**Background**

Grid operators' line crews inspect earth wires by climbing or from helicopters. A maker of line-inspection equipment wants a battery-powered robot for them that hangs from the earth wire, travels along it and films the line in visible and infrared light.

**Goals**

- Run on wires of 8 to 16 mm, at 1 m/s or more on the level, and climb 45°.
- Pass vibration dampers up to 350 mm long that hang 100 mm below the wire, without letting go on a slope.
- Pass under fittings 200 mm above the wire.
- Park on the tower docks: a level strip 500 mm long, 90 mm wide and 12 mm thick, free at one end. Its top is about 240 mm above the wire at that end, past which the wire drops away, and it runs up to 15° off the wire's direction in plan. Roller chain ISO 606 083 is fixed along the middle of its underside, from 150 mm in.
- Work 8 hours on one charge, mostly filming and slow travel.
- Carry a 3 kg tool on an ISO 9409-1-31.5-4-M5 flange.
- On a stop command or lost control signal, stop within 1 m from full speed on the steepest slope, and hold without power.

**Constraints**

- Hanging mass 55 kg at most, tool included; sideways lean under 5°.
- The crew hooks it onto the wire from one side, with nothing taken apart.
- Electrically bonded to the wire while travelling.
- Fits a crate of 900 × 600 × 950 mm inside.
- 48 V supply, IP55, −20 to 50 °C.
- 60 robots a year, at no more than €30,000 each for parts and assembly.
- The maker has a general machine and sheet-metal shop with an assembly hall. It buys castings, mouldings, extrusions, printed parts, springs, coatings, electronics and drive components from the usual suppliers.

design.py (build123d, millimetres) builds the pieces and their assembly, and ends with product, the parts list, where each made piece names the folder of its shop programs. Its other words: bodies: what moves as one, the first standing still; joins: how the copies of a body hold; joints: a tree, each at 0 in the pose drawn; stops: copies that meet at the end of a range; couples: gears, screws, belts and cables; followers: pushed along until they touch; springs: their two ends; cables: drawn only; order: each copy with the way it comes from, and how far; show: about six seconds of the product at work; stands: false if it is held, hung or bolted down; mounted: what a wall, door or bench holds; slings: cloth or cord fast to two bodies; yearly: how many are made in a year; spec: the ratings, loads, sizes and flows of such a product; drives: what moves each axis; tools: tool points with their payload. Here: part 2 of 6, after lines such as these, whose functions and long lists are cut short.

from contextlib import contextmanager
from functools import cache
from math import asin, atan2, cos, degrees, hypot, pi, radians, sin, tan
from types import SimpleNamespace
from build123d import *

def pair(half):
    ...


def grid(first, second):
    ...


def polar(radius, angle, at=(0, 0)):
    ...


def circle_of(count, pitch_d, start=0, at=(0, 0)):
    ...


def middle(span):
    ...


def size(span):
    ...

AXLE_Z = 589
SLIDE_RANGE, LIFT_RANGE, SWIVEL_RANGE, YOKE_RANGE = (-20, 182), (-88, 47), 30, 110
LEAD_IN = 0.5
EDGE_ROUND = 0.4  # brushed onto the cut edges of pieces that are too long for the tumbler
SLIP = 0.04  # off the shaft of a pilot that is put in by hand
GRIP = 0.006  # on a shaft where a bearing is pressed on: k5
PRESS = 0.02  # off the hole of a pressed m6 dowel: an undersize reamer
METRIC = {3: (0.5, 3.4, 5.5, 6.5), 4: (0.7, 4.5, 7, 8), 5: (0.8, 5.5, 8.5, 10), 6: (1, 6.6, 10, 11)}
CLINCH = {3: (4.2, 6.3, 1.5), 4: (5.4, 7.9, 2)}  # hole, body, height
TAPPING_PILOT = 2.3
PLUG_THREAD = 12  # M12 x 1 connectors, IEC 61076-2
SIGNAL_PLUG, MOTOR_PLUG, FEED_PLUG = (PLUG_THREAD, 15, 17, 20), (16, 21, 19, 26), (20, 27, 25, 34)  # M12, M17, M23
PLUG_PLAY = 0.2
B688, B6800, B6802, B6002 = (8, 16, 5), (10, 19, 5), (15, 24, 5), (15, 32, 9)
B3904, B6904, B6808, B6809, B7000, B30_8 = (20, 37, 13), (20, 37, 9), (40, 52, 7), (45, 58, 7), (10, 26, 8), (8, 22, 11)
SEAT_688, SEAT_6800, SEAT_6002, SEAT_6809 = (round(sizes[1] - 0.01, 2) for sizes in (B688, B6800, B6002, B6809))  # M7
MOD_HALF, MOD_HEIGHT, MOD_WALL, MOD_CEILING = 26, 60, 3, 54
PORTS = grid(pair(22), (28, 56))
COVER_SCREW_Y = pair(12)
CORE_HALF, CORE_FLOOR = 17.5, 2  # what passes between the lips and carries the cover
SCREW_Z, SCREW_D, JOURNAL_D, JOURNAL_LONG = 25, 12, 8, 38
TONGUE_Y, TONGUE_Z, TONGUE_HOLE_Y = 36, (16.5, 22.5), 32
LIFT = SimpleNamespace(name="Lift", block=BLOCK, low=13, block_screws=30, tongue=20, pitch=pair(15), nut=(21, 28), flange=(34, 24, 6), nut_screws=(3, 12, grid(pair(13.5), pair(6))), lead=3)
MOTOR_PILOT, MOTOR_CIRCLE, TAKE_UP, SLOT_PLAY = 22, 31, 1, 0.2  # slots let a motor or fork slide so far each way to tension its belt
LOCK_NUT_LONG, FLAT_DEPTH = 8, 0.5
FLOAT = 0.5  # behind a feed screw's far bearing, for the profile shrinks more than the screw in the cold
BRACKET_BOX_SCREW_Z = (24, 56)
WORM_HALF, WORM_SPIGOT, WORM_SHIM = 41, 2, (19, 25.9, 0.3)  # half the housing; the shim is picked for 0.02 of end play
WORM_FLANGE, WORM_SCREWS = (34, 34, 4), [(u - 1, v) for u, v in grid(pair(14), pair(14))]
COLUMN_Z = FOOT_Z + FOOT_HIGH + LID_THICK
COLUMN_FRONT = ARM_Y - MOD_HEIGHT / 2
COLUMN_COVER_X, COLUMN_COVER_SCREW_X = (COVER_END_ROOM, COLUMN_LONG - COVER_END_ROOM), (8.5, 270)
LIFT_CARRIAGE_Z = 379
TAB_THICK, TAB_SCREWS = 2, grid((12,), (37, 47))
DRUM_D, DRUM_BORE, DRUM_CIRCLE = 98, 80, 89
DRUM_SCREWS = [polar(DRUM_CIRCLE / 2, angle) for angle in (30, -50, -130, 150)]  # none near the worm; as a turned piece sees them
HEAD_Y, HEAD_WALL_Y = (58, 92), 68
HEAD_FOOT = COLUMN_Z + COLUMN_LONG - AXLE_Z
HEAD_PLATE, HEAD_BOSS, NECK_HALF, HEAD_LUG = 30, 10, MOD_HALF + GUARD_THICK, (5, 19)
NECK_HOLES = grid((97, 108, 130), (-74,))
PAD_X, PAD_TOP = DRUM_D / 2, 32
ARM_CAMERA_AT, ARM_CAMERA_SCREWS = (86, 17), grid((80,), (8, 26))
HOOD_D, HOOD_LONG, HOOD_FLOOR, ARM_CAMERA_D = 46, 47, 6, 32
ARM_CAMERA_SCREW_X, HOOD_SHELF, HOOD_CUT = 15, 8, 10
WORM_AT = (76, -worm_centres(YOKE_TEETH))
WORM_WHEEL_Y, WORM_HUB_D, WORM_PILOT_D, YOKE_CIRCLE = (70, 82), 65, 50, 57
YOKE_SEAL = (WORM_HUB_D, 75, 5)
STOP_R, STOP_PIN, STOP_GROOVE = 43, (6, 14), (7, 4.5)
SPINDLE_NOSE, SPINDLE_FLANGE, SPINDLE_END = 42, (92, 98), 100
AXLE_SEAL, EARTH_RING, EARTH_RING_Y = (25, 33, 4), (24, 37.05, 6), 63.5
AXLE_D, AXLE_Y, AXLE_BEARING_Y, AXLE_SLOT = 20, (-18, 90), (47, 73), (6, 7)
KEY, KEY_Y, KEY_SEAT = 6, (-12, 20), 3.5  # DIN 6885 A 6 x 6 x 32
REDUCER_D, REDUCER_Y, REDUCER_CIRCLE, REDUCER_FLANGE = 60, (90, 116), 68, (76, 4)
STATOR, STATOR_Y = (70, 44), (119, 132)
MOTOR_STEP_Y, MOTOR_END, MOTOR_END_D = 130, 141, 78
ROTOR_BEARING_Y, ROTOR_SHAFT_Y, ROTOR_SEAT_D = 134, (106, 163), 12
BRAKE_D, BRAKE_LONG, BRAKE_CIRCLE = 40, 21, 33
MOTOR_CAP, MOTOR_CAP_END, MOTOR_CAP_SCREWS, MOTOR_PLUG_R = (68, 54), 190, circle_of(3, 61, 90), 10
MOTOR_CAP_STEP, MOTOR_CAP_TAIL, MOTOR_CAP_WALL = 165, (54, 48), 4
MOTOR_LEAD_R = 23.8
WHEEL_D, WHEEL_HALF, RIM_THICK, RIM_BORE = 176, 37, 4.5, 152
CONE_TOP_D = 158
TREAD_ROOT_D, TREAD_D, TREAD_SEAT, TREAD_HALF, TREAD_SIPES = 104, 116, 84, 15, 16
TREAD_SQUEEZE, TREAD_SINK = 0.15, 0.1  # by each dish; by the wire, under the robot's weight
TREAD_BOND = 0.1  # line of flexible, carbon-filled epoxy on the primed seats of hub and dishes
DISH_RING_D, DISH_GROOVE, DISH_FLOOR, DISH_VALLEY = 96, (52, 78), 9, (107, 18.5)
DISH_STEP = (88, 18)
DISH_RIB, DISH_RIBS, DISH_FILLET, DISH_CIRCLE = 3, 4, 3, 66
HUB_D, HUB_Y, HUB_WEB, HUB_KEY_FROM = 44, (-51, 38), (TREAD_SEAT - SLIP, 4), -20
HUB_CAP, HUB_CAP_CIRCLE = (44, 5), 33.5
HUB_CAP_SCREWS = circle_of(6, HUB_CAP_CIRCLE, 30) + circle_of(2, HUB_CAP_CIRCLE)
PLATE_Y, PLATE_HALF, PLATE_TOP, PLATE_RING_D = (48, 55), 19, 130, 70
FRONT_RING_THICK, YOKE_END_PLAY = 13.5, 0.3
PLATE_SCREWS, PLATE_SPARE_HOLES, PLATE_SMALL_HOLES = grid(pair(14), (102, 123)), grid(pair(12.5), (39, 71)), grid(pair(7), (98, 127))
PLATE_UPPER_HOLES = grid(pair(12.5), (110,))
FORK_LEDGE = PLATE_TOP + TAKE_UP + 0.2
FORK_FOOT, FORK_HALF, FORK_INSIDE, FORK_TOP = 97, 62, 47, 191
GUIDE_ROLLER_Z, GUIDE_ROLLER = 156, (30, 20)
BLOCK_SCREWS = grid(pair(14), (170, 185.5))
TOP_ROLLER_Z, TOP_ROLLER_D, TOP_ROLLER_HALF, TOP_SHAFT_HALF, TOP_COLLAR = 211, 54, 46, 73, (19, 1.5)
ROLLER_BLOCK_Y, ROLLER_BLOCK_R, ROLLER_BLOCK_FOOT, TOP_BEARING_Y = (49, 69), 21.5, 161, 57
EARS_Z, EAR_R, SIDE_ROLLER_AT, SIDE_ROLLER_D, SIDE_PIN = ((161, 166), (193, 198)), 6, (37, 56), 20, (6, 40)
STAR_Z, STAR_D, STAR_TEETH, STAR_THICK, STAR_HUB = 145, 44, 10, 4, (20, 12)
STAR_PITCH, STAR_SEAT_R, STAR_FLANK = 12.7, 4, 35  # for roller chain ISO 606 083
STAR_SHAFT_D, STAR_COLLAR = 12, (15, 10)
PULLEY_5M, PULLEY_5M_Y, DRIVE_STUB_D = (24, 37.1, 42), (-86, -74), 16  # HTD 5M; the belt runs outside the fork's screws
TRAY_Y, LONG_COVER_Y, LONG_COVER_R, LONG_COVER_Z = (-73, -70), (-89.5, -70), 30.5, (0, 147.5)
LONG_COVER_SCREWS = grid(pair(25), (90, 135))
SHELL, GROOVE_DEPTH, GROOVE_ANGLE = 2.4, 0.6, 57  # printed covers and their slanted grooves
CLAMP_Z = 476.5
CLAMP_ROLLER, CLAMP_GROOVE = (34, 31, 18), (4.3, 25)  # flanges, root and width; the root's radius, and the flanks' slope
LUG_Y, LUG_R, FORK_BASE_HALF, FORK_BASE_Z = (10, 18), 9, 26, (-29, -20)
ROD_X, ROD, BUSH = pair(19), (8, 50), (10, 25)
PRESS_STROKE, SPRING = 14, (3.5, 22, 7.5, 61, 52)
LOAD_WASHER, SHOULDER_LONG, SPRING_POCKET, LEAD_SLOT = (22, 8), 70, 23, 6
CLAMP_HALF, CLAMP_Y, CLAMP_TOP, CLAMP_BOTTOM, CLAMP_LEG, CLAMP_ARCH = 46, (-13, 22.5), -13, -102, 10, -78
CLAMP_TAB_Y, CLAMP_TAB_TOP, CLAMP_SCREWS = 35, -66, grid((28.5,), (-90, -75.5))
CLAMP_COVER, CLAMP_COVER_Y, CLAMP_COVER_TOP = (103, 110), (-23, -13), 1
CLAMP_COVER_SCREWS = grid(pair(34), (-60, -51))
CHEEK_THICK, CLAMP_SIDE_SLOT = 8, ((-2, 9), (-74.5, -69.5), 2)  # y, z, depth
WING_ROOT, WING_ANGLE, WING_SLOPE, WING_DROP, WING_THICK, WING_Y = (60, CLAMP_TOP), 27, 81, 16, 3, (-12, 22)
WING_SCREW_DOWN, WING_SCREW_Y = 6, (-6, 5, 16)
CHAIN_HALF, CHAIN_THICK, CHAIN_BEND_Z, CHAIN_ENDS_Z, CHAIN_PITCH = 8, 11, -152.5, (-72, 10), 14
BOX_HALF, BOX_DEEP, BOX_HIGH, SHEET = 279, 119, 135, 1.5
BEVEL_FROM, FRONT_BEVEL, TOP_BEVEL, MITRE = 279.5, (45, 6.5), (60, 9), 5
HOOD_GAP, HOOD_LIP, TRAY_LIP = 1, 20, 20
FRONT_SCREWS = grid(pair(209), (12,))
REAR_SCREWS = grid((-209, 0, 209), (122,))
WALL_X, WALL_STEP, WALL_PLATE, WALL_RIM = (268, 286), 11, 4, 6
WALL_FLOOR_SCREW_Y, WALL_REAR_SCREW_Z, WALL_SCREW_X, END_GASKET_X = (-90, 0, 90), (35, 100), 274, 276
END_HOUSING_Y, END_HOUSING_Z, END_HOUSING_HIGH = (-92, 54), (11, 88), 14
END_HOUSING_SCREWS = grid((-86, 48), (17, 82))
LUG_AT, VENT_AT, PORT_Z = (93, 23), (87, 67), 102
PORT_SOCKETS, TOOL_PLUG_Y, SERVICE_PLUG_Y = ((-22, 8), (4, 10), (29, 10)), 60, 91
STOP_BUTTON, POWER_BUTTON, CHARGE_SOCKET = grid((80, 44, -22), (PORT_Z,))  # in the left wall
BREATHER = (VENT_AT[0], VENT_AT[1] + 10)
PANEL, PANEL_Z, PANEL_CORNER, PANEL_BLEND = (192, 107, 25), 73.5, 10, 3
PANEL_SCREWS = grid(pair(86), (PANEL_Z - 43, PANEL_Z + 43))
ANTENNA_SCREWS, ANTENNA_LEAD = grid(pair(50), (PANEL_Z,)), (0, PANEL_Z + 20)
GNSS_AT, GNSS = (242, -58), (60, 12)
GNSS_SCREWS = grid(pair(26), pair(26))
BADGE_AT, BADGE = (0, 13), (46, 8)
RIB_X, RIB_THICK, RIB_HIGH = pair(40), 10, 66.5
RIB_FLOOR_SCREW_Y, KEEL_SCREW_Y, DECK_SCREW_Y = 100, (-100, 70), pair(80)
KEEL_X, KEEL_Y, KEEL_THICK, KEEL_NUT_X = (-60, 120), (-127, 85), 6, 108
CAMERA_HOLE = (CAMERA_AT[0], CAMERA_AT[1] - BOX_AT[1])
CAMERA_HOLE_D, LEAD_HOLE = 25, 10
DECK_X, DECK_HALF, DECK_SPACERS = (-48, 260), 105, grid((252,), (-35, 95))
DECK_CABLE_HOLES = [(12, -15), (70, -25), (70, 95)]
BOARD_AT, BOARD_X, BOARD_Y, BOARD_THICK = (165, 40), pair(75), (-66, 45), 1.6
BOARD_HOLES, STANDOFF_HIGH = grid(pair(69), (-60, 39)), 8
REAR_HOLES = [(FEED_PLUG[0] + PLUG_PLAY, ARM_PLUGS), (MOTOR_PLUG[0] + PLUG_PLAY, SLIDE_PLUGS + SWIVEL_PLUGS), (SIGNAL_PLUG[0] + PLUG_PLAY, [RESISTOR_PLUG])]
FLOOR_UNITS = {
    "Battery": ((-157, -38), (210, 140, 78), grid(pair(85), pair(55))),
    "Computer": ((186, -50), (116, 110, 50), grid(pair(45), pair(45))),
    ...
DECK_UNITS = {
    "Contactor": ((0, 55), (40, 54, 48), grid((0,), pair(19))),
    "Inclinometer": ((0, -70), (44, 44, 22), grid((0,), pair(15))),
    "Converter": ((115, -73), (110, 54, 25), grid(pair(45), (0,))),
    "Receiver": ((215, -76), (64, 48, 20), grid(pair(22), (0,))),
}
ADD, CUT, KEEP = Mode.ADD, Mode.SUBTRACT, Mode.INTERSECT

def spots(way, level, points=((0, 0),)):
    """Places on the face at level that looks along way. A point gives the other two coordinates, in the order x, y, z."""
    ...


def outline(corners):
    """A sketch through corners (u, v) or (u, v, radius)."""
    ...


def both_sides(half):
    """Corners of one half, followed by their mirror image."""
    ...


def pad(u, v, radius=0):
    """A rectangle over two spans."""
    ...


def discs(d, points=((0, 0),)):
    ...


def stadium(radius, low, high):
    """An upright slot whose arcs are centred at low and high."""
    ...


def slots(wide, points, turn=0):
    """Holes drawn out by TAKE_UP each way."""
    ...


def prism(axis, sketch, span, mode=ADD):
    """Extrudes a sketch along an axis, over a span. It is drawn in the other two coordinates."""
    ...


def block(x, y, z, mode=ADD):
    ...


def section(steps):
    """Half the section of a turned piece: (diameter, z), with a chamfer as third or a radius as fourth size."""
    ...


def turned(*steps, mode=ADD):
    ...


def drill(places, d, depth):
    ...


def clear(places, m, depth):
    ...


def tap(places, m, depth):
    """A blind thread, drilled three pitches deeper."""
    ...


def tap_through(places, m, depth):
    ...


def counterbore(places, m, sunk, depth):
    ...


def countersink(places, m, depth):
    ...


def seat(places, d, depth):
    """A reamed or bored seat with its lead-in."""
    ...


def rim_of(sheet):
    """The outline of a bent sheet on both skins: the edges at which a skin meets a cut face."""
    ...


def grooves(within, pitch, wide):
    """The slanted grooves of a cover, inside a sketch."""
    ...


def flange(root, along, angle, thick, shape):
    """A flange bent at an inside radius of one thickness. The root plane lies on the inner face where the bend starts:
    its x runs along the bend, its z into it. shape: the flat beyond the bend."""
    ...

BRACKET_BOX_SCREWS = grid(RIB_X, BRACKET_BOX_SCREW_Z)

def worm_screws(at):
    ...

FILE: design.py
@cache
def make_cable_tab():
    """Tool leads are tied through its eye."""
    with BuildPart() as part:
        x = TAB_SCREWS[0][0]
        prism("z", pad((x - 7, x + 7), (31, MOD_HEIGHT + 10), 2), (0, TAB_THICK))
        clear(spots("+z", TAB_THICK, TAB_SCREWS), 3, TAB_THICK)
        drill(spots("+z", TAB_THICK, [(x, MOD_HEIGHT + 4)]), 5.5, TAB_THICK)
    return part.part


# ================================================================ column head and wheel drive
HEAD_PORTS = [(y, COLUMN_FRONT + z) for y, z in PORTS]


def head_outline():
    r, ledge = DRUM_D / 2, WORM_AT[1] - 19.5
    with BuildSketch() as sketch:
        Circle(r)
        add(pad(pair(WORM_HALF), (ledge, 0)))
        add(pad(pair(NECK_HALF), (HEAD_FOOT, 0)))
        add(pad((0, PAD_X), (0, PAD_TOP)))
        inside = [*grid(pair(NECK_HALF), (ledge,)), *grid(pair(WORM_HALF), (-(r * r - WORM_HALF ** 2) ** 0.5,)), ((r * r - PAD_TOP ** 2) ** 0.5, PAD_TOP)]
        fillet([sketch.vertices().sort_by_distance(point)[0] for point in inside], 6.5)
    return sketch.sketch


def stop_groove():
    with BuildSketch() as sketch:
        over = degrees((STOP_GROOVE[0] - STOP_PIN[0]) / 2 / STOP_R)
        with BuildLine(mode=Mode.PRIVATE) as path:
            CenterArc((0, 0), STOP_R, 90 - YOKE_RANGE + over, 2 * (YOKE_RANGE - over))
        SlotArc(path.edge(), STOP_GROOVE[0])
    return sketch.sketch


@cache
def make_column_head():
    """Caps the column and houses the yoke's worm gear."""
    with BuildPart() as part:
        front, rear = HEAD_Y
        prism("y", head_outline(), HEAD_Y)
        back, top = COLUMN_FRONT + MOD_HEIGHT, HEAD_FOOT + HEAD_PLATE
        block(pair(NECK_HALF), (rear, back), (HEAD_FOOT, top))
        block(pair(NECK_HALF), (back, back + HEAD_LUG[0]), (top - HEAD_LUG[1], top))
        prism("y", pad(pair(15), (HEAD_FOOT + 6, top + 10), 6.5), (rear, back + HEAD_LUG[0]), CUT)
        boss_end, boss_front = HEAD_FOOT - HEAD_BOSS, COLUMN_FRONT + CORE_FLOOR
        prism("z", pad(pair(CORE_HALF), (boss_front, COLUMN_FRONT + 40), 1), (boss_end, HEAD_FOOT))
        prism("y", pad(pair(NECK_HALF - 5), (HEAD_FOOT + 6, WORM_AT[1] - 19), 5.5), (front, rear - 5), CUT)
        prism("y", stop_groove(), (front, front + STOP_GROOVE[1]), CUT)
        drill(spots("+y", rear), WORM_HUB_D + 2, size(HEAD_Y))
        seat(spots("+y", rear), DRUM_BORE, rear - HEAD_WALL_Y)
        seat(spots("-y", front), YOKE_SEAL[1], YOKE_SEAL[2])
        tap(spots("+y", rear, [(x, -y) for x, y in DRUM_SCREWS]), 4, 14)
        seat(spots("+x", WORM_HALF, [WORM_AT]), B7000[1], 2 * WORM_HALF)
        seat(spots("-x", -WORM_HALF, [WORM_AT]), B7000[1], 1)
        tap(spots("+x", WORM_HALF, worm_screws(WORM_AT)) + spots("-x", -WORM_HALF, worm_screws(WORM_AT)), 3, 5)
        tap(spots("+x", PAD_X, ARM_CAMERA_SCREWS), 3, 5.5)
        drill(spots("+x", NECK_HALF, NECK_HOLES), 2.5, 2.5)
        clear(spots("+z", HEAD_FOOT + HEAD_PLATE, HEAD_PORTS), 4, HEAD_PLATE)
        top_bearing = spots("-z", boss_end, [(0, COLUMN_FRONT + SCREW_Z)])
        seat(top_bearing, B688[1], B688[2] + FLOAT)
        drill(top_bearing, 13, B688[2] + FLOAT + 1)
        tap(spots("-y", boss_front, grid(COVER_SCREW_Y, (COLUMN_Z + COLUMN_COVER_SCREW_X[1] - AXLE_Z,))), 3, 8)
    return part.part


def worm_flange(spigot):
    """Its middle lies 1 off the worm's axis. The spigot centres it in the bore and bears on the outer ring."""
    across, high, thick = WORM_FLANGE
    prism("z", pad((-1 - across / 2, across / 2 - 1), pair(high / 2), 2), (0, thick))
    prism("z", discs(B7000[1] - SLIP), (-spigot, 0))
    clear(spots("+z", thick, WORM_SCREWS), 3, thick)
    drill(spots("-z", -spigot), 20, spigot)


@cache
def make_worm_cap():
    with BuildPart() as part:
        worm_flange(WORM_SPIGOT - WORM_SHIM[2])
    return part.part


@cache
def make_spindle():
    """Fixed: the axle runs inside it and the worm wheel outside."""
    with BuildPart() as part:
        front, rear = SPINDLE_FLANGE
        pilot, seat_end = DRUM_BORE - SLIP, WORM_WHEEL_Y[1]
        turned((AXLE_SEAL[1], SPINDLE_NOSE, LEAD_IN), (B6809[0] - 1, SPINDLE_NOSE, LEAD_IN), (B6809[0] - 1, seat_end - 10), (B6809[0] + GRIP, seat_end - 8), (B6809[0] + GRIP, seat_end), (B6809[0] + 3, seat_end),
               (B6809[0] + 3, front - 5), (pilot, front - 5, LEAD_IN), (pilot, front), (DRUM_D, front), (DRUM_D, rear), (pilot, rear), (pilot, SPINDLE_END, LEAD_IN),
               (REDUCER_D, SPINDLE_END, LEAD_IN), (REDUCER_D, REDUCER_Y[0]), (B6904[1], REDUCER_Y[0], LEAD_IN), (B6904[1], AXLE_BEARING_Y[0]), (AXLE_SEAL[1], AXLE_BEARING_Y[0]))
        clear(spots("+z", rear, DRUM_SCREWS), 4, rear - front)
        tap(spots("+z", SPINDLE_END, circle_of(4, REDUCER_CIRCLE, 15)), 4, 9.2)
    return part.part


def axle_blank():
    with BuildPart() as part:
        (front, rear), (first, second) = AXLE_Y, AXLE_BEARING_Y
        free, tight = AXLE_D - 0.03, AXLE_D + GRIP
        turned((0, front), (free, front, 1), (free, first - 1), (tight, first), (tight, first + B3904[2]), (EARTH_RING[0], first + B3904[2]), (EARTH_RING[0], second, 0.3), (tight, second), (tight, rear, 1), (0, rear))
    return part.part


@cache
def make_axle():
    blank = axle_blank()
    with BuildPart() as part:
        add(blank)
        prism("x", stadium(KEY / 2, KEY_Y[0] + KEY / 2, KEY_Y[1] - KEY / 2), (AXLE_D / 2 - KEY_SEAT, AXLE_D), CUT)
        block(pair(AXLE_SLOT[0] / 2), pair(AXLE_D), (AXLE_Y[1] - AXLE_SLOT[1], AXLE_Y[1]), CUT)
        tap(spots("-z", AXLE_Y[0]), 6, 14)
    return part.part


@cache
def make_seal_sleeve():
    """The lip runs on it, and it clamps the front bearing."""
    with BuildPart() as part:
        turned((AXLE_D, HUB_Y[1], 0.3), (AXLE_SEAL[0], HUB_Y[1], 0.3), (AXLE_SEAL[0], AXLE_BEARING_Y[0], 0.8), (AXLE_D, AXLE_BEARING_Y[0], 0.3))
    return part.part


@cache
def make_motor_housing():
    with BuildPart() as part:
        front, shoulder = SPINDLE_FLANGE[1], ROTOR_BEARING_Y + B688[2]
        turned((DRUM_BORE, front, LEAD_IN), (DRUM_D, front), (DRUM_D, MOTOR_STEP_Y, 0.5), (MOTOR_END_D, MOTOR_STEP_Y), (MOTOR_END_D, MOTOR_END, 2), (13, MOTOR_END), (13, shoulder),
               (SEAT_688, shoulder), (SEAT_688, ROTOR_BEARING_Y, LEAD_IN), (STATOR[0] - 4, ROTOR_BEARING_Y), (STATOR[0] - 4, STATOR_Y[1]), (STATOR[0], STATOR_Y[1]), (STATOR[0], STATOR_Y[0], LEAD_IN), (DRUM_BORE, STATOR_Y[0]))
        wall = MOTOR_END - ROTOR_BEARING_Y
        clear(spots("+z", MOTOR_STEP_Y, DRUM_SCREWS), 4, MOTOR_STEP_Y - front)
        tap_through(spots("+z", MOTOR_END, circle_of(3, BRAKE_CIRCLE, -90) + MOTOR_CAP_SCREWS), 3, wall)
        drill(spots("+z", MOTOR_END, [(0, MOTOR_LEAD_R)]), 5, wall)
    return part.part


def rotor_shaft_blank():
    with BuildPart() as part:
        front, rear = ROTOR_SHAFT_Y
        turned((0, front), (JOURNAL_D - 0.02, front, LEAD_IN), (JOURNAL_D - 0.02, REDUCER_Y[1] + 1), (ROTOR_SEAT_D + 3, REDUCER_Y[1] + 1), (ROTOR_SEAT_D + 3, STATOR_Y[0]), (ROTOR_SEAT_D - 0.03, STATOR_Y[0]),
               (ROTOR_SEAT_D - 0.03, STATOR_Y[1], LEAD_IN), (10, STATOR_Y[1]), (10, ROTOR_BEARING_Y), (JOURNAL_D + GRIP, ROTOR_BEARING_Y), (JOURNAL_D + GRIP, MOTOR_END - 2),
               (JOURNAL_D - 0.02, MOTOR_END - 1), (JOURNAL_D - 0.02, rear, LEAD_IN), (0, rear))
    return part.part


def shaft_flat(d, span, mode=CUT):
    block((d / 2 - FLAT_DEPTH, d), pair(d), span, mode)


@cache
def make_rotor_shaft():
    """Flats drive the reducer's sun and the brake's hub."""
    blank = rotor_shaft_blank()
    with BuildPart() as part:
        add(blank)
        shaft_flat(JOURNAL_D, (ROTOR_SHAFT_Y[0], REDUCER_Y[1] + 0.5))
        shaft_flat(JOURNAL_D, (MOTOR_END, ROTOR_SHAFT_Y[1]))
    return part.part


@cache
def make_motor_cap():
    """Its tail leaves 14 between the encoder and the socket, for the contacts and the bends of their leads."""
    with BuildPart() as part:
        (outside, inside), (tail, hollow), step = MOTOR_CAP, MOTOR_CAP_TAIL, MOTOR_CAP_STEP
        turned((inside, MOTOR_END), (outside, MOTOR_END), (outside, step, 0.4), (tail, step), (tail, MOTOR_CAP_END, 1), (0, MOTOR_CAP_END),
               (0, MOTOR_CAP_END - MOTOR_CAP_WALL), (hollow, MOTOR_CAP_END - MOTOR_CAP_WALL), (hollow, step - MOTOR_CAP_WALL), (inside, step - MOTOR_CAP_WALL))
        clear(spots("+z", step, MOTOR_CAP_SCREWS), 3, step - MOTOR_END)
        drill(spots("+z", MOTOR_CAP_END, [(0, MOTOR_PLUG_R)]), MOTOR_PLUG[0] + PLUG_PLAY, MOTOR_CAP_WALL)
    return part.part


@cache
def make_camera_hood():
    """Sun hood of an arm camera, along x, with a shelf below and a flag behind. The camera slides in with its lead in the slot."""
    with BuildPart() as part:
        r = HOOD_D / 2
        prism("x", discs(HOOD_D), (0, HOOD_LONG))
        prism("y", outline([(HOOD_LONG, 8), (HOOD_LONG, -r), (HOOD_LONG - HOOD_CUT, -r)]), pair(r), CUT)
        prism("x", pad((-17, 19), (-r - HOOD_SHELF, -14), 1), (1, 30))
        block((18, 24), (15, 66), (-r - 10, -r + 6))
        block((23, 24), (52, 64), (-r - 8, -r + 4), CUT)
        drill(spots("+x", HOOD_LONG), HOOD_D - 4, 20)
        drill(spots("+x", HOOD_LONG), ARM_CAMERA_D + 0.3, HOOD_LONG - HOOD_FLOOR)
        counterbore(spots("+x", HOOD_FLOOR, [(y - ARM_CAMERA_AT[0], z - ARM_CAMERA_AT[1]) for y, z in ARM_CAMERA_SCREWS]), 3, 2, HOOD_FLOOR)
        prism("y", pad((9.5, HOOD_LONG + 5), pair(2.5), 2), (0, r), CUT)
        counterbore(spots("-z", -r - HOOD_SHELF, [(ARM_CAMERA_SCREW_X, 0)]) + spots("+z", r, [(ARM_CAMERA_SCREW_X, 0)]), 3, 3, r)
    return part.part


# ================================================================ wheel
def dish_blank():
    with BuildPart() as part:
        rim = WHEEL_HALF - RIM_THICK
        turned((HUB_D, HUB_WEB[1], LEAD_IN), (TREAD_SEAT, HUB_WEB[1], 1), (TREAD_SEAT, TREAD_HALF), (TREAD_D, TREAD_HALF), (CONE_TOP_D, rim), (WHEEL_D, rim, LEAD_IN), (WHEEL_D, WHEEL_HALF, LEAD_IN), (HUB_D, WHEEL_HALF))
    return part.part


def dish_valley():
    """The hollow between two ribs."""
    with BuildPart() as part:
        (floor_d, floor), over = DISH_VALLEY, 8
        wide = RIM_BORE + (RIM_BORE - floor_d) * over / (WHEEL_HALF - floor)
        revolve(Plane.XZ * section([(DISH_RING_D, floor), (floor_d, floor), (wide, WHEEL_HALF + over), (DISH_RING_D, WHEEL_HALF + over)]), Axis.Z, 360 / DISH_RIBS)
        block((DISH_RIB / 2, WHEEL_D), (DISH_RIB / 2, WHEEL_D), (0, WHEEL_D), KEEP)
        fillet(part.edges() - part.faces().sort_by(Axis.Z)[-1].edges(), DISH_FILLET)
    return part.part


@cache
def make_wheel_dish():
    blank, valley = dish_blank(), dish_valley()
    with BuildPart() as part:
        add(blank)
        with PolarLocations(0, DISH_RIBS):
            add(valley, mode=CUT)
        (inner, outer), (wide, step) = DISH_GROOVE, DISH_STEP
        turned((inner, DISH_FLOOR), (outer, DISH_FLOOR), (outer, step), (wide, step), (wide, WHEEL_HALF), (inner, WHEEL_HALF), mode=CUT)
        clear(spots("+z", DISH_FLOOR, circle_of(4, DISH_CIRCLE, 22.5)), 4, DISH_FLOOR - HUB_WEB[1])
    return part.part


def tread_section():
    half, bore = TREAD_HALF + TREAD_SQUEEZE, TREAD_SEAT + 2 * TREAD_BOND
    with BuildSketch() as sketch:
        with BuildLine():
            Polyline((TREAD_D / 2, -half), (bore / 2, -half), (bore / 2, half), (TREAD_D / 2, half))
            ThreePointArc((TREAD_D / 2, half), (TREAD_ROOT_D / 2, 0), (TREAD_D / 2, -half))
        make_face()
    return sketch.sketch


def tread_blank():
    with BuildPart() as part:
        revolve(Plane.XZ * tread_section(), Axis.Z)
    return part.part


@cache
def make_tread():
    """Drawn before the dishes squeeze it; the bond in its bore carries the torque. The sipes let its shoulders give."""
    blank = tread_blank()
    with BuildPart() as part:
        add(blank)
        with Locations(*[Pos(*polar(TREAD_D / 2, angle)) * Rot(0, 0, angle) for angle in (360 * (k + 0.5) / TREAD_SIPES for k in range(TREAD_SIPES))]):
            Box(7, 1.6, 3 * TREAD_HALF, mode=CUT)
    return part.part


def hub_blank():
    with BuildPart() as part:
        (front, rear), (web_d, web) = HUB_Y, HUB_WEB
        barrel, shoulder = HUB_D - SLIP, front + B6808[2]
        turned((27, front), (B6808[0] + GRIP, front, LEAD_IN), (B6808[0] + GRIP, shoulder), (barrel - 1, shoulder), (barrel - 1, -WHEEL_HALF - 2), (barrel, -WHEEL_HALF - 1), (barrel, -web), (web_d, -web, LEAD_IN), (web_d, web), (barrel, web),
               (barrel, rear, 1), (AXLE_D, rear, LEAD_IN), (AXLE_D, HUB_KEY_FROM), (27, HUB_KEY_FROM))
    return part.part


KEYWAY_TOP = AXLE_D / 2 + 2.8


@cache
def make_wheel_hub():
    blank = hub_blank()
    with BuildPart() as part:
        add(blank)
        block((0, KEYWAY_TOP), pair(KEY / 2), (HUB_KEY_FROM, HUB_Y[1]), CUT)
        tap_through(spots("+z", HUB_WEB[1], circle_of(8, DISH_CIRCLE, 22.5)), 4, 2 * HUB_WEB[1])
        tap(spots("-z", HUB_Y[0], HUB_CAP_SCREWS), 3, 8)
    return part.part


def cap_steps():
    d, thick = HUB_CAP
    return [(METRIC[6][1], 0), (d - 1, 0), (d - 1, 0.6), (d, 0.6), (d, thick, 0.3)]


def hub_cap_blank():
    with BuildPart() as part:
        turned(*cap_steps(), (METRIC[6][1], HUB_CAP[1]))
    return part.part


@cache
def make_hub_cap():
    blank = hub_cap_blank()
    with BuildPart() as part:
        add(blank)
        countersink(spots("+z", HUB_CAP[1]), 6, HUB_CAP[1])
        countersink(spots("+z", HUB_CAP[1], HUB_CAP_SCREWS), 3, HUB_CAP[1])
    return part.part


STUB_END, STUB_SUNK = HUB_Y[0] - PULLEY_5M_Y[0], 7


def drive_cap_blank():
    with BuildPart() as part:
        stub, hole, wide, foot = DRIVE_STUB_D - SLIP, METRIC[6][1], METRIC[6][3], HUB_Y[0] - PULLEY_5M_Y[1]
        turned(*cap_steps(), (stub + 3, HUB_CAP[1]), (stub + 3, foot), (stub, foot), (stub, STUB_END, LEAD_IN), (wide, STUB_END), (wide, STUB_END - STUB_SUNK), (hole, STUB_END - STUB_SUNK))
    return part.part


@cache
def make_drive_cap():
    """The right wheel's cap, with a stub for the pulley."""
    blank = drive_cap_blank()
    with BuildPart() as part:
        add(blank)
        shaft_flat(DRIVE_STUB_D, (STUB_END - 10, STUB_END))
        countersink(spots("+z", HUB_CAP[1], HUB_CAP_SCREWS), 3, HUB_CAP[1])
    return part.part


# ================================================================ yokes
def plate_outline():
    with BuildSketch() as sketch:
        Circle(PLATE_RING_D / 2)
        add(pad(pair(PLATE_HALF), (0, PLATE_TOP)))
        fillet(sketch.vertices().filter_by_position(Axis.Y, 1, PLATE_RING_D / 2), 6.5)
    return sketch.sketch


def fork_slots(side):
    """The fork slides on the plates to tension the star wheel's belt."""
    (inside, outside), (_, hole, _, wide) = PLATE_Y, METRIC[4]
    prism("y", slots(hole + SLOT_PLAY, PLATE_SCREWS, 90), (side * inside, side * outside), CUT)
    prism("y", slots(wide, PLATE_SCREWS, 90), (side * (outside - 4), side * outside), CUT)


@cache
def make_front_plate():
    """Its bearing is bonded in just short of the lip, where it finds its own place: it locates the yoke both ways, and nothing preloads it."""
    with BuildPart() as part:
        outside, inside = -PLATE_Y[1], -PLATE_Y[0]
        prism("y", plate_outline(), (outside, inside))
        prism("y", discs(PLATE_RING_D - 2), (inside, outside + FRONT_RING_THICK))
        prism("y", stadium(5, 104, 122), (outside, outside + 0.6), CUT)
        drill(spots("-y", outside), 48, FRONT_RING_THICK)
        seat(spots("-y", outside), B6808[1] + SLIP, HUB_Y[0] + B6808[2] + YOKE_END_PLAY - outside)
        fork_slots(-1)
        tap_through(spots("-y", outside, PLATE_SPARE_HOLES + PLATE_UPPER_HOLES), 3, size(PLATE_Y))
        drill(spots("-y", outside, PLATE_SMALL_HOLES), 2, 3)
    return part.part


@cache
def make_rear_plate():
    with BuildPart() as part:
        inside, outside = PLATE_Y
        prism("y", plate_outline(), PLATE_Y)
        prism("y", stadium(10, 62, 80), PLATE_Y, CUT)
        seat(spots("+y", outside), WORM_PILOT_D, size(PLATE_Y))
        seat(spots("+y", outside, [(0, STOP_R)]), STOP_PIN[0] - PRESS, size(PLATE_Y))
        clear(spots("+y", outside, circle_of(6, YOKE_CIRCLE, 30)), 4, size(PLATE_Y))
        fork_slots(1)
    return part.part


def fork(outer, inner, leg):
    """A yoke's fork from half its outside and inside; leg: where the inside lies at the upper screws of the plates."""
    prism("x", outline(both_sides([(PLATE_Y[0], FORK_FOOT), *outer, (FORK_HALF, FORK_TOP), (FORK_INSIDE, FORK_TOP), *inner])), pair(PLATE_HALF))
    low, high = PLATE_SCREWS[::2], PLATE_SCREWS[1::2]
    for way, side in ("-y", -1), ("+y", 1):
        tap(spots(way, side * PLATE_Y[0], low), 4, 10.5)
        tap_through(spots(way, side * PLATE_Y[0], high), 4, PLATE_Y[0] - leg)
        tap_through(spots(way, side * FORK_HALF, BLOCK_SCREWS), 4, FORK_HALF - FORK_INSIDE)


@cache
def make_plain_fork():
    with BuildPart() as part:
        fork([(PLATE_Y[0], FORK_LEDGE), (PLATE_Y[1], FORK_LEDGE), (FORK_HALF, 141)], [(FORK_INSIDE, 139, 4.5), (34, 127, 2), (34, 107, 4.5)], 34)
        stud = [(0, GUIDE_ROLLER_Z)]
        tap_through(spots("-y", -FORK_HALF, stud) + spots("+y", FORK_HALF, stud), 6, FORK_HALF - FORK_INSIDE)
    return part.part

@cache
def make_star_fork():
    with BuildPart() as part:
        step, leg = ROLLER_BLOCK_FOOT, 35
        fork([(PLATE_Y[0], FORK_LEDGE), (PLATE_Y[1], FORK_LEDGE), (PLATE_Y[1], step), (FORK_HALF, step)], [(FORK_INSIDE, step + 1, 4.5), (leg, step + 1, 1), (leg, 109, 4.5)], leg)
        axis = [(0, STAR_Z)]
        drill(spots("-y", -PLATE_Y[1], axis), 16, 2 * PLATE_Y[1])
        seat(spots("-y", -PLATE_Y[1], axis) + spots("+y", PLATE_Y[1], axis), SEAT_6800, B6800[2])
    return part.part


def ear_outline():
    x, y = SIDE_ROLLER_AT
    return outline(both_sides([(ROLLER_BLOCK_R, ROLLER_BLOCK_Y[1]), (x + EAR_R, y + EAR_R / 2, EAR_R - 1), (x + EAR_R, y - EAR_R, EAR_R - 1), (ROLLER_BLOCK_R, y - EAR_R)]))


@cache
def make_roller_block():
    """Carries a bearing of the top roller and two side rollers; its outer face looks toward +y."""
    with BuildPart() as part:
        inside, outside = ROLLER_BLOCK_Y
        for span in EARS_Z:
            prism("z", ear_outline(), span)
        block(pair(ROLLER_BLOCK_R), (FORK_HALF, outside), (ROLLER_BLOCK_FOOT, FORK_TOP))
        block(pair(ROLLER_BLOCK_R), (inside, FORK_HALF), (ROLLER_BLOCK_FOOT, FORK_TOP), CUT)
        block(pair(ROLLER_BLOCK_R), ROLLER_BLOCK_Y, (FORK_TOP, TOP_ROLLER_Z))
        prism("y", discs(2 * ROLLER_BLOCK_R, [(0, TOP_ROLLER_Z)]).intersect(pad(pair(30), (TOP_ROLLER_Z, 2 * TOP_ROLLER_Z)))[0], ROLLER_BLOCK_Y)
        axis = spots("+y", outside, [(0, TOP_ROLLER_Z)])
        drill(axis, 24, size(ROLLER_BLOCK_Y))
        seat(axis, SEAT_6002, outside - TOP_BEARING_Y)
        counterbore(spots("+y", outside, BLOCK_SCREWS), 4, 4, outside - FORK_HALF)
        seat(spots("-z", EARS_Z[0][0], grid(pair(SIDE_ROLLER_AT[0]), SIDE_ROLLER_AT[1:])), SIDE_PIN[0] - PRESS, EARS_Z[1][1] - EARS_Z[0][0])
    return part.part


@cache
def make_top_roller():
    """One half of the waisted roller, shut in between the shaft's collar and a bearing."""
    with BuildPart() as part:
        (collar, gap), bore = TOP_COLLAR, B6002[0] - 0.08
        turned((bore, gap), (collar + 2, gap), (TOP_ROLLER_D, 13, 0, 2), (TOP_ROLLER_D, TOP_ROLLER_HALF - 5, 0, 3), (TOP_ROLLER_D - 12, TOP_ROLLER_HALF), (collar, TOP_ROLLER_HALF), (collar, TOP_BEARING_Y), (bore, TOP_BEARING_Y))
    return part.part


@cache
def make_top_shaft():
    with BuildPart() as part:
        (collar, gap), end = TOP_COLLAR, TOP_SHAFT_HALF
        half = [(0, end - 8), (6, end - 8), (6, end), (B6002[0] + GRIP, end, 1), (B6002[0] + GRIP, gap), (collar, gap)]
        turned(*half, *[(d, -z, *edge) for d, z, *edge in reversed(half)])
    return part.part


SIDE_ROLLER_Z = (EARS_Z[0][1] + 0.3, EARS_Z[1][0] - 0.3)


@cache
def make_side_roller():
    with BuildPart() as part:
        bore, long = SIDE_PIN[0] + 0.2, size(SIDE_ROLLER_Z)
        turned((bore, 0), (SIDE_ROLLER_D, 0, 1), (SIDE_ROLLER_D, long, 1), (bore, long))
    return part.part


def star_outline():
    apex = (STAR_PITCH / 2 / sin(radians(180 / STAR_TEETH)) - STAR_SEAT_R / sin(radians(STAR_FLANK)), 0)
    gap = outline([(*apex, STAR_SEAT_R), *[polar(STAR_PITCH, angle, apex) for angle in pair(STAR_FLANK)]])
    with BuildSketch() as sketch:
        Circle(STAR_D / 2)
        with PolarLocations(0, STAR_TEETH, 180 / STAR_TEETH):
            add(gap, mode=CUT)
    return sketch.sketch


STAR_SCREW_Z = STAR_THICK / 2 + STAR_HUB[1] / 2


@cache
def make_star_wheel():
    """It does no work on the wire:
    when the yoke is swung down the top roller lands first, and holds the teeth off the strands."""
    with BuildPart() as part:
        prism("z", star_outline(), pair(STAR_THICK / 2))
        top = STAR_THICK / 2 + STAR_HUB[1]
        prism("z", discs(STAR_HUB[0]), (0, top))
        seat(spots("+z", top), STAR_SHAFT_D, STAR_THICK + STAR_HUB[1])
        tap_through(spots("+x", STAR_HUB[0] / 2, [(0, STAR_SCREW_Z)]), 4, STAR_HUB[0] / 2)
    return part.part


def star_shaft_blank():
    with BuildPart() as part:
        shoulder, end, body = PLATE_Y[1] - B6800[2], PULLEY_5M_Y[0], STAR_SHAFT_D - SLIP
        free, tight, (collar, long), star = B6800[0] - 0.02, B6800[0] + GRIP, STAR_COLLAR, -STAR_THICK / 2
        turned((0, end), (free, end, LEAD_IN), (free, -PLATE_Y[1] - 1), (tight, -PLATE_Y[1]), (tight, -shoulder), (body, -shoulder), (body, star - long), (collar, star - long, LEAD_IN), (collar, star), (body, star),
               (body, shoulder, 0.3), (tight, shoulder), (tight, PLATE_Y[1], LEAD_IN), (0, PLATE_Y[1]))
    return part.part


@cache
def make_star_shaft():
    blank = star_shaft_blank()
    with BuildPart() as part:
        add(blank)
        shaft_flat(STAR_SHAFT_D, (STAR_SCREW_Z - 5, STAR_SCREW_Z + 5))
        shaft_flat(B6800[0], (PULLEY_5M_Y[0], PULLEY_5M_Y[0] + 10))
    return part.part


@cache
def make_belt_tray():
    """Backs the long cover, on four posts. The fork's screws and their driver pass through it with the belt on."""
    with BuildPart() as part:
        prism("y", stadium(LONG_COVER_R - SHELL - 0.3, *LONG_COVER_Z), TRAY_Y)
        prism("y", discs(8, PLATE_SPARE_HOLES), (TRAY_Y[1], -PLATE_Y[1]))
        block(pair(PLATE_HALF - 4), (TRAY_Y[1], -PLATE_Y[1] - 2), (PLATE_SPARE_HOLES[0][1], PLATE_SPARE_HOLES[0][1] + 2))
        front = lambda points: spots("-y", TRAY_Y[0], points)
        drill(front([(0, 0)]), DRIVE_STUB_D + 5, size(TRAY_Y))
        drill(front([(0, STAR_Z)]), B6800[0] + 2 * TAKE_UP + 2, size(TRAY_Y))
        drill(front(PLATE_SCREWS), METRIC[4][2] + 2 * TAKE_UP, size(TRAY_Y))
        countersink(front(PLATE_SPARE_HOLES), 3, -PLATE_Y[1] - TRAY_Y[0])
        clear(front(LONG_COVER_SCREWS), 3, size(TRAY_Y))
    return part.part


@cache
def make_long_cover():
    with BuildPart() as part:
        front, rear = LONG_COVER_Y
        prism("y", stadium(LONG_COVER_R, *LONG_COVER_Z), LONG_COVER_Y)
        fillet(part.faces().sort_by(Axis.Y)[0].edges(), 2.5)
        prism("y", stadium(LONG_COVER_R - SHELL, *LONG_COVER_Z), (front + SHELL, rear), CUT)
        prism("y", discs(6.5, LONG_COVER_SCREWS), (front + SHELL, TRAY_Y[0]))
        drill(spots("+y", TRAY_Y[0], LONG_COVER_SCREWS), TAPPING_PILOT, 9)
        prism("y", grooves(stadium(LONG_COVER_R - 4, *LONG_COVER_Z), 5.5, 1.6), (front, front + GROOVE_DEPTH), CUT)
    return part.part


# ================================================================ clamp
SEAT_Z = FORK_BASE_Z[0] - PRESS_STROKE
WASHER_Z = FORK_BASE_Z[0] - SPRING[4] - LOAD_WASHER[1]
BOLT_Z = FORK_BASE_Z[0] - SHOULDER_LONG
CHAIN_SCREWS = grid(COVER_SCREW_Y, (CHAIN_ENDS_Z[0] - 1,))


def wing_frame():
    """On the slope that a right wing lies on: z out of it, y up it, x along the robot's y."""
    return Plane((WING_ROOT[0], 0, WING_ROOT[1]), x_dir=(0, 1, 0), z_dir=(cos(radians(WING_ANGLE)), 0, sin(radians(WING_ANGLE))))


WINGS = [Rot(0, 0, turn) * wing_frame().location * Pos(middle(WING_Y) * way, 0, 0) for turn, way in ((0, 1), (180, -1))]
WING_SCREWS = [(y - middle(WING_Y), -WING_SCREW_DOWN) for y in WING_SCREW_Y]


@cache
def make_clamp_body():
    with BuildPart() as part:
        front, rear = CLAMP_Y
        inside, gap = CLAMP_HALF - CLAMP_LEG, FORK_BASE_HALF + 5
        ear = polar(14, WING_ANGLE - 90, WING_ROOT)
        nose = SPRING_POCKET / 2 + 2.5
        prism("y", outline(both_sides([(nose, BOLT_Z, 2), (nose, CLAMP_ARCH, 4.5), (inside, CLAMP_ARCH, 4.5), (inside, CLAMP_BOTTOM), (CLAMP_HALF, CLAMP_BOTTOM), (CLAMP_HALF, ear[1], 4.5), ear, WING_ROOT,
                                       (gap, CLAMP_TOP), (gap, SEAT_Z, 4.5)])), CLAMP_Y)
        for side in -1, 1:
            block((side * inside, side * CLAMP_HALF), (rear, CLAMP_TAB_Y), (CLAMP_BOTTOM, CLAMP_TAB_TOP))
            prism("y", pad((side * 26.5, side * 42), (CLAMP_TAB_TOP + 2, SEAT_Z - 4), 4.5), (front + 3, rear), CUT)
            prism("x", pad(*CLAMP_SIDE_SLOT[:2], 2.4), (side * (CLAMP_HALF - CLAMP_SIDE_SLOT[2]), side * CLAMP_HALF), CUT)
        drill(spots("+z", SEAT_Z), SPRING_POCKET, SEAT_Z - WASHER_Z)
        clear(spots("+z", SEAT_Z), 6, SEAT_Z - BOLT_Z)
        rods = spots("+z", SEAT_Z, grid(ROD_X, (0,)))
        drill(rods, ROD[0] + 1, SEAT_Z - CLAMP_ARCH + 5)
        seat(rods, *BUSH)
        # The load washer's lead goes down this slot, which drains the pocket too
        prism("y", pad(pair(LEAD_SLOT / 2), (WASHER_Z, SEAT_Z + 5), 2.9), (SPRING_POCKET / 2 - 1.5, rear), CUT)
        tap(spots("+y", rear, CHAIN_SCREWS), 3, 7)
        clear(spots("-y", front, CLAMP_COVER_SCREWS), 3, 3)
        clear(spots("+x", CLAMP_HALF, CLAMP_SCREWS) + spots("-x", -CLAMP_HALF, CLAMP_SCREWS), 5, CLAMP_LEG)
        tap([wing * Pos(*screw) for wing in WINGS for screw in WING_SCREWS], 3, 6)
    return part.part


CHEEK_REAR = COLUMN_FRONT + TONGUE_Z[0]
CHEEK_MIDDLE = LIFT_CARRIAGE_Z - CLAMP_Z


@cache
def make_clamp_cheek():
    """Reaches from the lift's carriage to the clamp."""
    with BuildPart() as part:
        front, (low, high) = CLAMP_Y[1] + 0.3, (CHEEK_MIDDLE + z for z in pair(LIFT.tongue))
        prism("z", outline([(front, CLAMP_BOTTOM, 1), (CLAMP_TAB_Y, CLAMP_BOTTOM, 4), (60, low, 4), (CHEEK_REAR, low), (CHEEK_REAR, high), (56, high, 4), (40, CLAMP_TAB_TOP, 4), (front, CLAMP_TAB_TOP, 1)]), pair(CHEEK_THICK / 2))
        tap_through(spots("+z", CHEEK_THICK / 2, CLAMP_SCREWS), 5, CHEEK_THICK)
        tap(spots("+x", CHEEK_REAR, [(CHEEK_MIDDLE + z, 0) for z in LIFT.pitch]), 4, 12)
    return part.part


@cache
def make_roller_fork():
    with BuildPart() as part:
        low, top = FORK_BASE_Z
        block(pair(FORK_BASE_HALF), pair(LUG_Y[1]), FORK_BASE_Z)
        for side in -1, 1:
            span = (side * LUG_Y[0], side * LUG_Y[1])
            prism("y", outline(both_sides([(FORK_BASE_HALF, low), (FORK_BASE_HALF, top), (LUG_R, top, 4.5), (LUG_R, LUG_R, LUG_R - 1)])), span)
        seat(spots("-y", -LUG_Y[1]), B688[0], size(LUG_Y))
        tap_through(spots("+y", LUG_Y[1]), 6, size(LUG_Y))
        seat(spots("-z", low, grid(ROD_X, (0,))), ROD[0] - PRESS, top - low)
        tap_through(spots("-z", low), 5, top - low)
    return part.part


@cache
def make_clamp_roller():
    """Steel, like the sheaves that earth wires are strung over. Its root cradles the 8 wire, at 1300 MPa under the spring's full 740 N;
    wires to 18 lie on its flanks, which stay clear of the tread."""
    with BuildPart() as part:
        (flanges, root, wide), (radius, slope) = CLAMP_ROLLER, CLAMP_GROOVE
        half, apex = wide / 2, root - 2 * radius * (1 / cos(radians(slope)) - 1)
        mouth = (flanges - apex) / 2 / tan(radians(slope))
        turned((SEAT_688, -half, 0.3), (flanges, -half, LEAD_IN), (flanges, -mouth), (apex, 0, 0, radius), (flanges, mouth), (flanges, half, LEAD_IN), (SEAT_688, half, 0.3))
    return part.part


@cache
def make_roller_spacer():
    """Keeps the clamp roller's bearings apart."""
    with BuildPart() as part:
        half = CLAMP_ROLLER[2] / 2 - B688[2]
        turned((B688[0] + 0.2, -half), (10.5, -half), (10.5, half), (B688[0] + 0.2, half))
    return part.part


@cache
def make_clamp_spring():
    with BuildPart() as part:
        wire, outside, *_, fitted = SPRING
        turned((outside - 2 * wire, 0), (outside, 0), (outside, fitted), (outside - 2 * wire, fitted))
    return part.part


@cache
def make_wing():
    """Fends loose strands and damper weights off the clamp. z = 0 is its inner face, -y runs down the slope."""
    with BuildPart() as part:
        half = size(WING_Y) / 2
        block(pair(half), (-WING_SLOPE, 0), (0, WING_THICK))
        flange(Plane((0, -WING_SLOPE, 0), x_dir=(1, 0, 0), z_dir=(0, 0, -1)), pair(half), WING_ANGLE, WING_THICK, outline([(-half, 0), (half, 0), (half, WING_DROP, 2), (-half, WING_DROP, 2)]))
        clear(spots("+z", WING_THICK, WING_SCREWS), 3, WING_THICK)
    return part.part


@cache
def make_clamp_cover():
    with BuildPart() as part:
        (front, rear), half, top = CLAMP_COVER_Y, CLAMP_COVER[0] / 2, CLAMP_COVER_TOP
        low, notch = top - CLAMP_COVER[1], top - 11.5
        face = lambda inset: outline(both_sides([(half - inset, low + inset, 11 - inset), (half - inset, top - inset, 11 - inset), (25 + inset / 2, top - inset, 5 - inset / 2), (18 + inset / 2, notch - inset, 2 + inset)]))
        prism("y", face(0), CLAMP_COVER_Y)
        chamfer(part.faces().sort_by(Axis.Y)[0].edges(), 1.2)
        prism("y", face(SHELL), (front + SHELL, rear), CUT)
        block(pair(LUG_R + 6), (front + SHELL, rear), (notch - 2 * SHELL, top), CUT)
        prism("y", discs(7.5, CLAMP_COVER_SCREWS), (front + SHELL, rear))
        drill(spots("+y", rear, CLAMP_COVER_SCREWS), TAPPING_PILOT, 7.5)
        prism("y", grooves(face(4.5), 5.5, 1.6), (front, front + GROOVE_DEPTH), CUT)
    return part.part


# ================================================================ box
def bent_strip(corners):
    """The section of a sheet bent at right angles, from the corners of its outer and then its inner face."""
    half = len(corners) // 2
    radius = lambda k: () if k % half in (0, half - 1) else (2 * SHEET if k < half else SHEET,)
    return outline([(*c, *radius(k)) for k, c in enumerate(corners)])


INSIDE_FRONT, INSIDE_REAR, INSIDE_TOP = 2 * SHEET - BOX_DEEP, BOX_DEEP - SHEET, BOX_HIGH - 2 * SHEET
unit_screws = lambda unit: [(unit[0][0] + u, unit[0][1] + v) for u, v in unit[2]]
WALL_FLOOR_SCREWS, WALL_REAR_SCREWS = grid(pair(WALL_SCREW_X), WALL_FLOOR_SCREW_Y), grid(pair(WALL_SCREW_X), WALL_REAR_SCREW_Z)
KEEL_SCREWS, KEEL_NUTS = grid(RIB_X, KEEL_SCREW_Y), grid((KEEL_NUT_X,), KEEL_SCREW_Y)
RIB_FLOOR_SCREWS, DECK_SCREWS = grid(RIB_X, (RIB_FLOOR_SCREW_Y,)), grid(RIB_X, DECK_SCREW_Y)


@cache
def make_box_tray():
    with BuildPart() as part:
        front = SHEET - BOX_DEEP
        prism("x", bent_strip([(front, TRAY_LIP), (front, 0), (BOX_DEEP, 0), (BOX_DEEP, INSIDE_TOP), (INSIDE_REAR, INSIDE_TOP), (INSIDE_REAR, SHEET), (INSIDE_FRONT, SHEET), (INSIDE_FRONT, TRAY_LIP)]), pair(BOX_HALF))
        fillet(rim_of(part.part), EDGE_ROUND)
        floor, rear = lambda points: spots("-z", 0, points), lambda points: spots("+y", BOX_DEEP, points)
        units = [screw for unit in FLOOR_UNITS.values() for screw in unit_screws(unit)]
        clear(floor(WALL_FLOOR_SCREWS + RIB_FLOOR_SCREWS + DECK_SPACERS + units) + rear(WALL_REAR_SCREWS), 4, SHEET)
        clear(floor(KEEL_SCREWS) + rear(BRACKET_BOX_SCREWS), 5, SHEET)
        drill(floor(KEEL_NUTS) + rear(REAR_SCREWS) + spots("-y", front, FRONT_SCREWS), CLINCH[4][0], SHEET)
        drill(floor([CAMERA_HOLE]), CAMERA_HOLE_D, SHEET)
        for d, points in REAR_HOLES:
            drill(rear(points), d, SHEET)
    return part.part


HOOD_REAR = BOX_DEEP + HOOD_GAP + SHEET
FRONT_BEVEL_Z, TOP_BEVEL_Y = (0, INSIDE_TOP - 1), (INSIDE_FRONT + 1, HOOD_REAR - 2 * SHEET - 1)
GNSS_HOLES = [(GNSS_AT[0] + u, GNSS_AT[1] + v) for u, v in GNSS_SCREWS]


@cache
def make_box_hood():
    """Front and top in one sheet, with bevelled ends that meet in a mitre."""
    with BuildPart() as part:
        front, under, lip = SHEET - BOX_DEEP, BOX_HIGH - SHEET, BOX_HIGH - HOOD_LIP
        prism("x", bent_strip([(-BOX_DEEP, 0), (-BOX_DEEP, BOX_HIGH), (HOOD_REAR, BOX_HIGH), (HOOD_REAR, lip), (HOOD_REAR - SHEET, lip), (HOOD_REAR - SHEET, under), (front, under), (front, 0)]), (0, BEVEL_FROM))
        (low, high), (angle, long) = FRONT_BEVEL_Z, FRONT_BEVEL
        flange(Plane((BEVEL_FROM, front, 0), x_dir=(0, 0, 1), z_dir=(0, 1, 0)), (low, high), angle, SHEET, outline([(low, 0), (high, 0), (high - MITRE, long), (low, long)]))
        (near, far), (angle, long) = TOP_BEVEL_Y, TOP_BEVEL
        flange(Plane((BEVEL_FROM, 0, under), x_dir=(0, 1, 0), z_dir=(0, 0, -1)), (near, far), angle, SHEET, outline([(near, 0), (far, 0), (far, long), (near + MITRE, long)]))
        mirror(about=Plane.YZ)
        fillet([edge for edge in rim_of(part.part) if abs(abs(edge.center().X) - BEVEL_FROM) > 0.001], EDGE_ROUND)  # not in the reliefs beside the bevels
        face, top = lambda points: spots("-y", -BOX_DEEP, points), lambda points: spots("+z", BOX_HIGH, points)
        clear(face(FRONT_SCREWS + ANTENNA_SCREWS) + spots("+y", HOOD_REAR, REAR_SCREWS), 4, SHEET)
        clear(face(PANEL_SCREWS), 3, SHEET)
        drill(top(GNSS_HOLES), CLINCH[3][0], SHEET)
        drill(face([ANTENNA_LEAD]) + top([GNSS_AT]), LEAD_HOLE, SHEET)
    return part.part


@cache
def make_end_wall(side):
    """x = 0 is its inner edge. The right one has the ports, the left one the buttons and the charging socket."""
    with BuildPart() as part:
        thick, plate = size(WALL_X), size(WALL_X) - WALL_PLATE
        # The top rear corner is square, so that the gasket runs level onto the tray's edge
        prism("x", outline([(INSIDE_FRONT, SHEET, 2), (INSIDE_REAR, SHEET, 2), (INSIDE_REAR, INSIDE_TOP), (INSIDE_FRONT, INSIDE_TOP, 2)]), (0, WALL_STEP))
        prism("x", pad((INSIDE_FRONT + 4.5, INSIDE_REAR), (SHEET, INSIDE_TOP - 8), 2), (WALL_STEP, thick))
        prism("x", pad((INSIDE_FRONT + WALL_RIM + 1, INSIDE_REAR - WALL_RIM), (SHEET + WALL_RIM, INSIDE_TOP - 11), 6.5), (0, plate), CUT)
        prism("x", pad((END_HOUSING_Y[0] + 12, END_HOUSING_Y[1] - 12), (END_HOUSING_Z[0] + 5, END_HOUSING_Z[1] - 5), 6.5), (plate, thick), CUT)
        outside, x = lambda points: spots("+x", thick, points), WALL_SCREW_X - WALL_X[0]
        clear(outside(END_HOUSING_SCREWS), 3, WALL_PLATE)
        clear(outside([LUG_AT, VENT_AT]), 5, WALL_PLATE)
        drill(outside([BREATHER]), 4.5, WALL_PLATE)
        tap_through(spots("-z", SHEET, grid((x,), WALL_FLOOR_SCREW_Y)) + spots("+y", INSIDE_REAR, grid((x,), WALL_REAR_SCREW_Z)), 4, WALL_RIM)
        if side > 0:
            for y, thread in *PORT_SOCKETS, (TOOL_PLUG_Y, 16), (SERVICE_PLUG_Y, PLUG_THREAD):
                tap_through(outside([(y, PORT_Z)]), thread, WALL_PLATE)
        else:
            tap_through(outside([STOP_BUTTON, POWER_BUTTON, CHARGE_SOCKET]), 16, WALL_PLATE)
            mirror(about=Plane.YZ, mode=Mode.REPLACE)
    return part.part


END_HOUSING_AT = (middle(END_HOUSING_Y), middle(END_HOUSING_Z))


@cache
def make_end_housing():
    with BuildPart() as part:
        long, high = size(END_HOUSING_Y) / 2, size(END_HOUSING_Z) / 2
        prism("z", pad(pair(long), pair(high), 3), (0, END_HOUSING_HIGH))
        chamfer(part.faces().sort_by(Axis.Z)[-1].edges(), 1)
        prism("z", outline(both_sides([(long - 17, 3 - high, 6.5), (long - 3, 17 - high, 6.5), (long - 3, high - 17, 6.5), (long - 17, high - 3, 6.5)])), (0, END_HOUSING_HIGH - 2.5), CUT)
        tap(spots("-z", 0, [(y - END_HOUSING_AT[0], z - END_HOUSING_AT[1]) for y, z in END_HOUSING_SCREWS]), 3, 8)
    return part.part


@cache
def make_bumper_lug():
    with BuildPart() as part:
        turned((0, 0), (42, 0), (42, 1), (36, 4, 0, 6), (28, 33, 0, 2), (0, 33))
        tap(spots("-z", 0), 5, 12)
    return part.part


@cache
def make_vent_cap():
    """Stands 1 off the wall on its boss, and keeps rain from the breather hole behind it."""
    with BuildPart() as part:
        turned((0, 0), (14, 0), (14, 1), (36, 1), (36, 12, 0, 2), (0, 12))
        tap(spots("-z", 0), 5, 7.4)
    return part.part


@cache
def make_front_panel():
    """Radome of the panel antenna; y = 0 lies on the hood."""
    with BuildPart() as part:
        long, high, deep = PANEL[0] / 2, PANEL[1] / 2, PANEL[2]
        face = outline(both_sides([(long - PANEL_CORNER, -high, 8), (long, PANEL_CORNER - high, 8), (long, high - PANEL_CORNER, 8), (long - PANEL_CORNER, high, 8)]))
        prism("y", face, (-deep, 0))
        prism("y", offset(face, PANEL_BLEND + 0.2, mode=Mode.PRIVATE), (-1, 0))
        root = part.faces().filter_by(Plane.XZ).sort_by(Axis.Y)[1].inner_wires()[0]
        fillet([*root.edges(), *part.faces().sort_by(Axis.Y)[0].edges()], PANEL_BLEND)
        prism("y", offset(face, -SHELL, mode=Mode.PRIVATE), (SHELL - deep, 0), CUT)
        bosses = [(x, z - PANEL_Z) for x, z in PANEL_SCREWS]
        prism("y", discs(8, bosses), (SHELL - deep, 0))
        drill(spots("+y", 0, bosses), TAPPING_PILOT, 10)
        dashes = [(8 * column + 4 * (row % 2) - 2, 12 * row + 6) for row in range(-4, 4) for column in range(-10, 11)]
        with BuildSketch(mode=Mode.PRIVATE) as pattern:
            with Locations(*dashes):
                Rectangle(12, 2, rotation=GROOVE_ANGLE)
        prism("y", pattern.sketch, (-deep, GROOVE_DEPTH - deep), CUT)
    return part.part


@cache
def make_badge():
    with BuildPart() as part:
        half, high = BADGE[0] / 2, BADGE[1]
        prism("z", outline(both_sides([(half - 11, -half, 2), (half, 11 - half, 2), (half, half - 11, 2), (half - 11, half, 2)])), (0, high))
        chamfer(part.faces().sort_by(Axis.Z)[-1].edges(), 1.2)
    return part.part


@cache
def make_box_rib():
    """Ties the rail bracket to the camera plate and carries the deck."""
    with BuildPart() as part:
        arch = CAMERA_HOLE[1]
        prism("z", outline([(INSIDE_FRONT + 4, SHEET, 2), (arch - 25, SHEET), (arch - 25, 48, 10), (arch + 25, 48, 10), (arch + 25, SHEET), (INSIDE_REAR, SHEET, 2), (INSIDE_REAR, RIB_HIGH, 2), (-90, RIB_HIGH, 4), (INSIDE_FRONT + 4, 22, 4)]), pair(RIB_THICK / 2))
        for window in (-88, -50), (20, 92):
            prism("z", pad(window, (22, 48), 6), pair(RIB_THICK / 2), CUT)
        tap(spots("-y", SHEET, grid(KEEL_SCREW_Y, (0,))), 5, 14)
        tap(spots("-y", SHEET, [(RIB_FLOOR_SCREW_Y, 0)]) + spots("+y", RIB_HIGH, grid(DECK_SCREW_Y, (0,))), 4, 8)
        tap(spots("+x", INSIDE_REAR, grid(BRACKET_BOX_SCREW_Z, (0,))), 5, 12)
    return part.part


BOARD_STANDOFFS = [(BOARD_AT[0] + u, BOARD_AT[1] + v) for u, v in BOARD_HOLES]


@cache
def make_deck():
    with BuildPart() as part:
        prism("z", pad(DECK_X, pair(DECK_HALF), 5), (0, SHEET))
        top = lambda points: spots("+z", SHEET, points)
        clear(top(DECK_SCREWS + DECK_SPACERS + [screw for unit in DECK_UNITS.values() for screw in unit_screws(unit)]), 4, SHEET)
        drill(top(BOARD_STANDOFFS), CLINCH[3][0], SHEET)
        drill(top(DECK_CABLE_HOLES[:2]), 30, SHEET)
        drill(top(DECK_CABLE_HOLES[2:]), 14, SHEET)
    return part.part
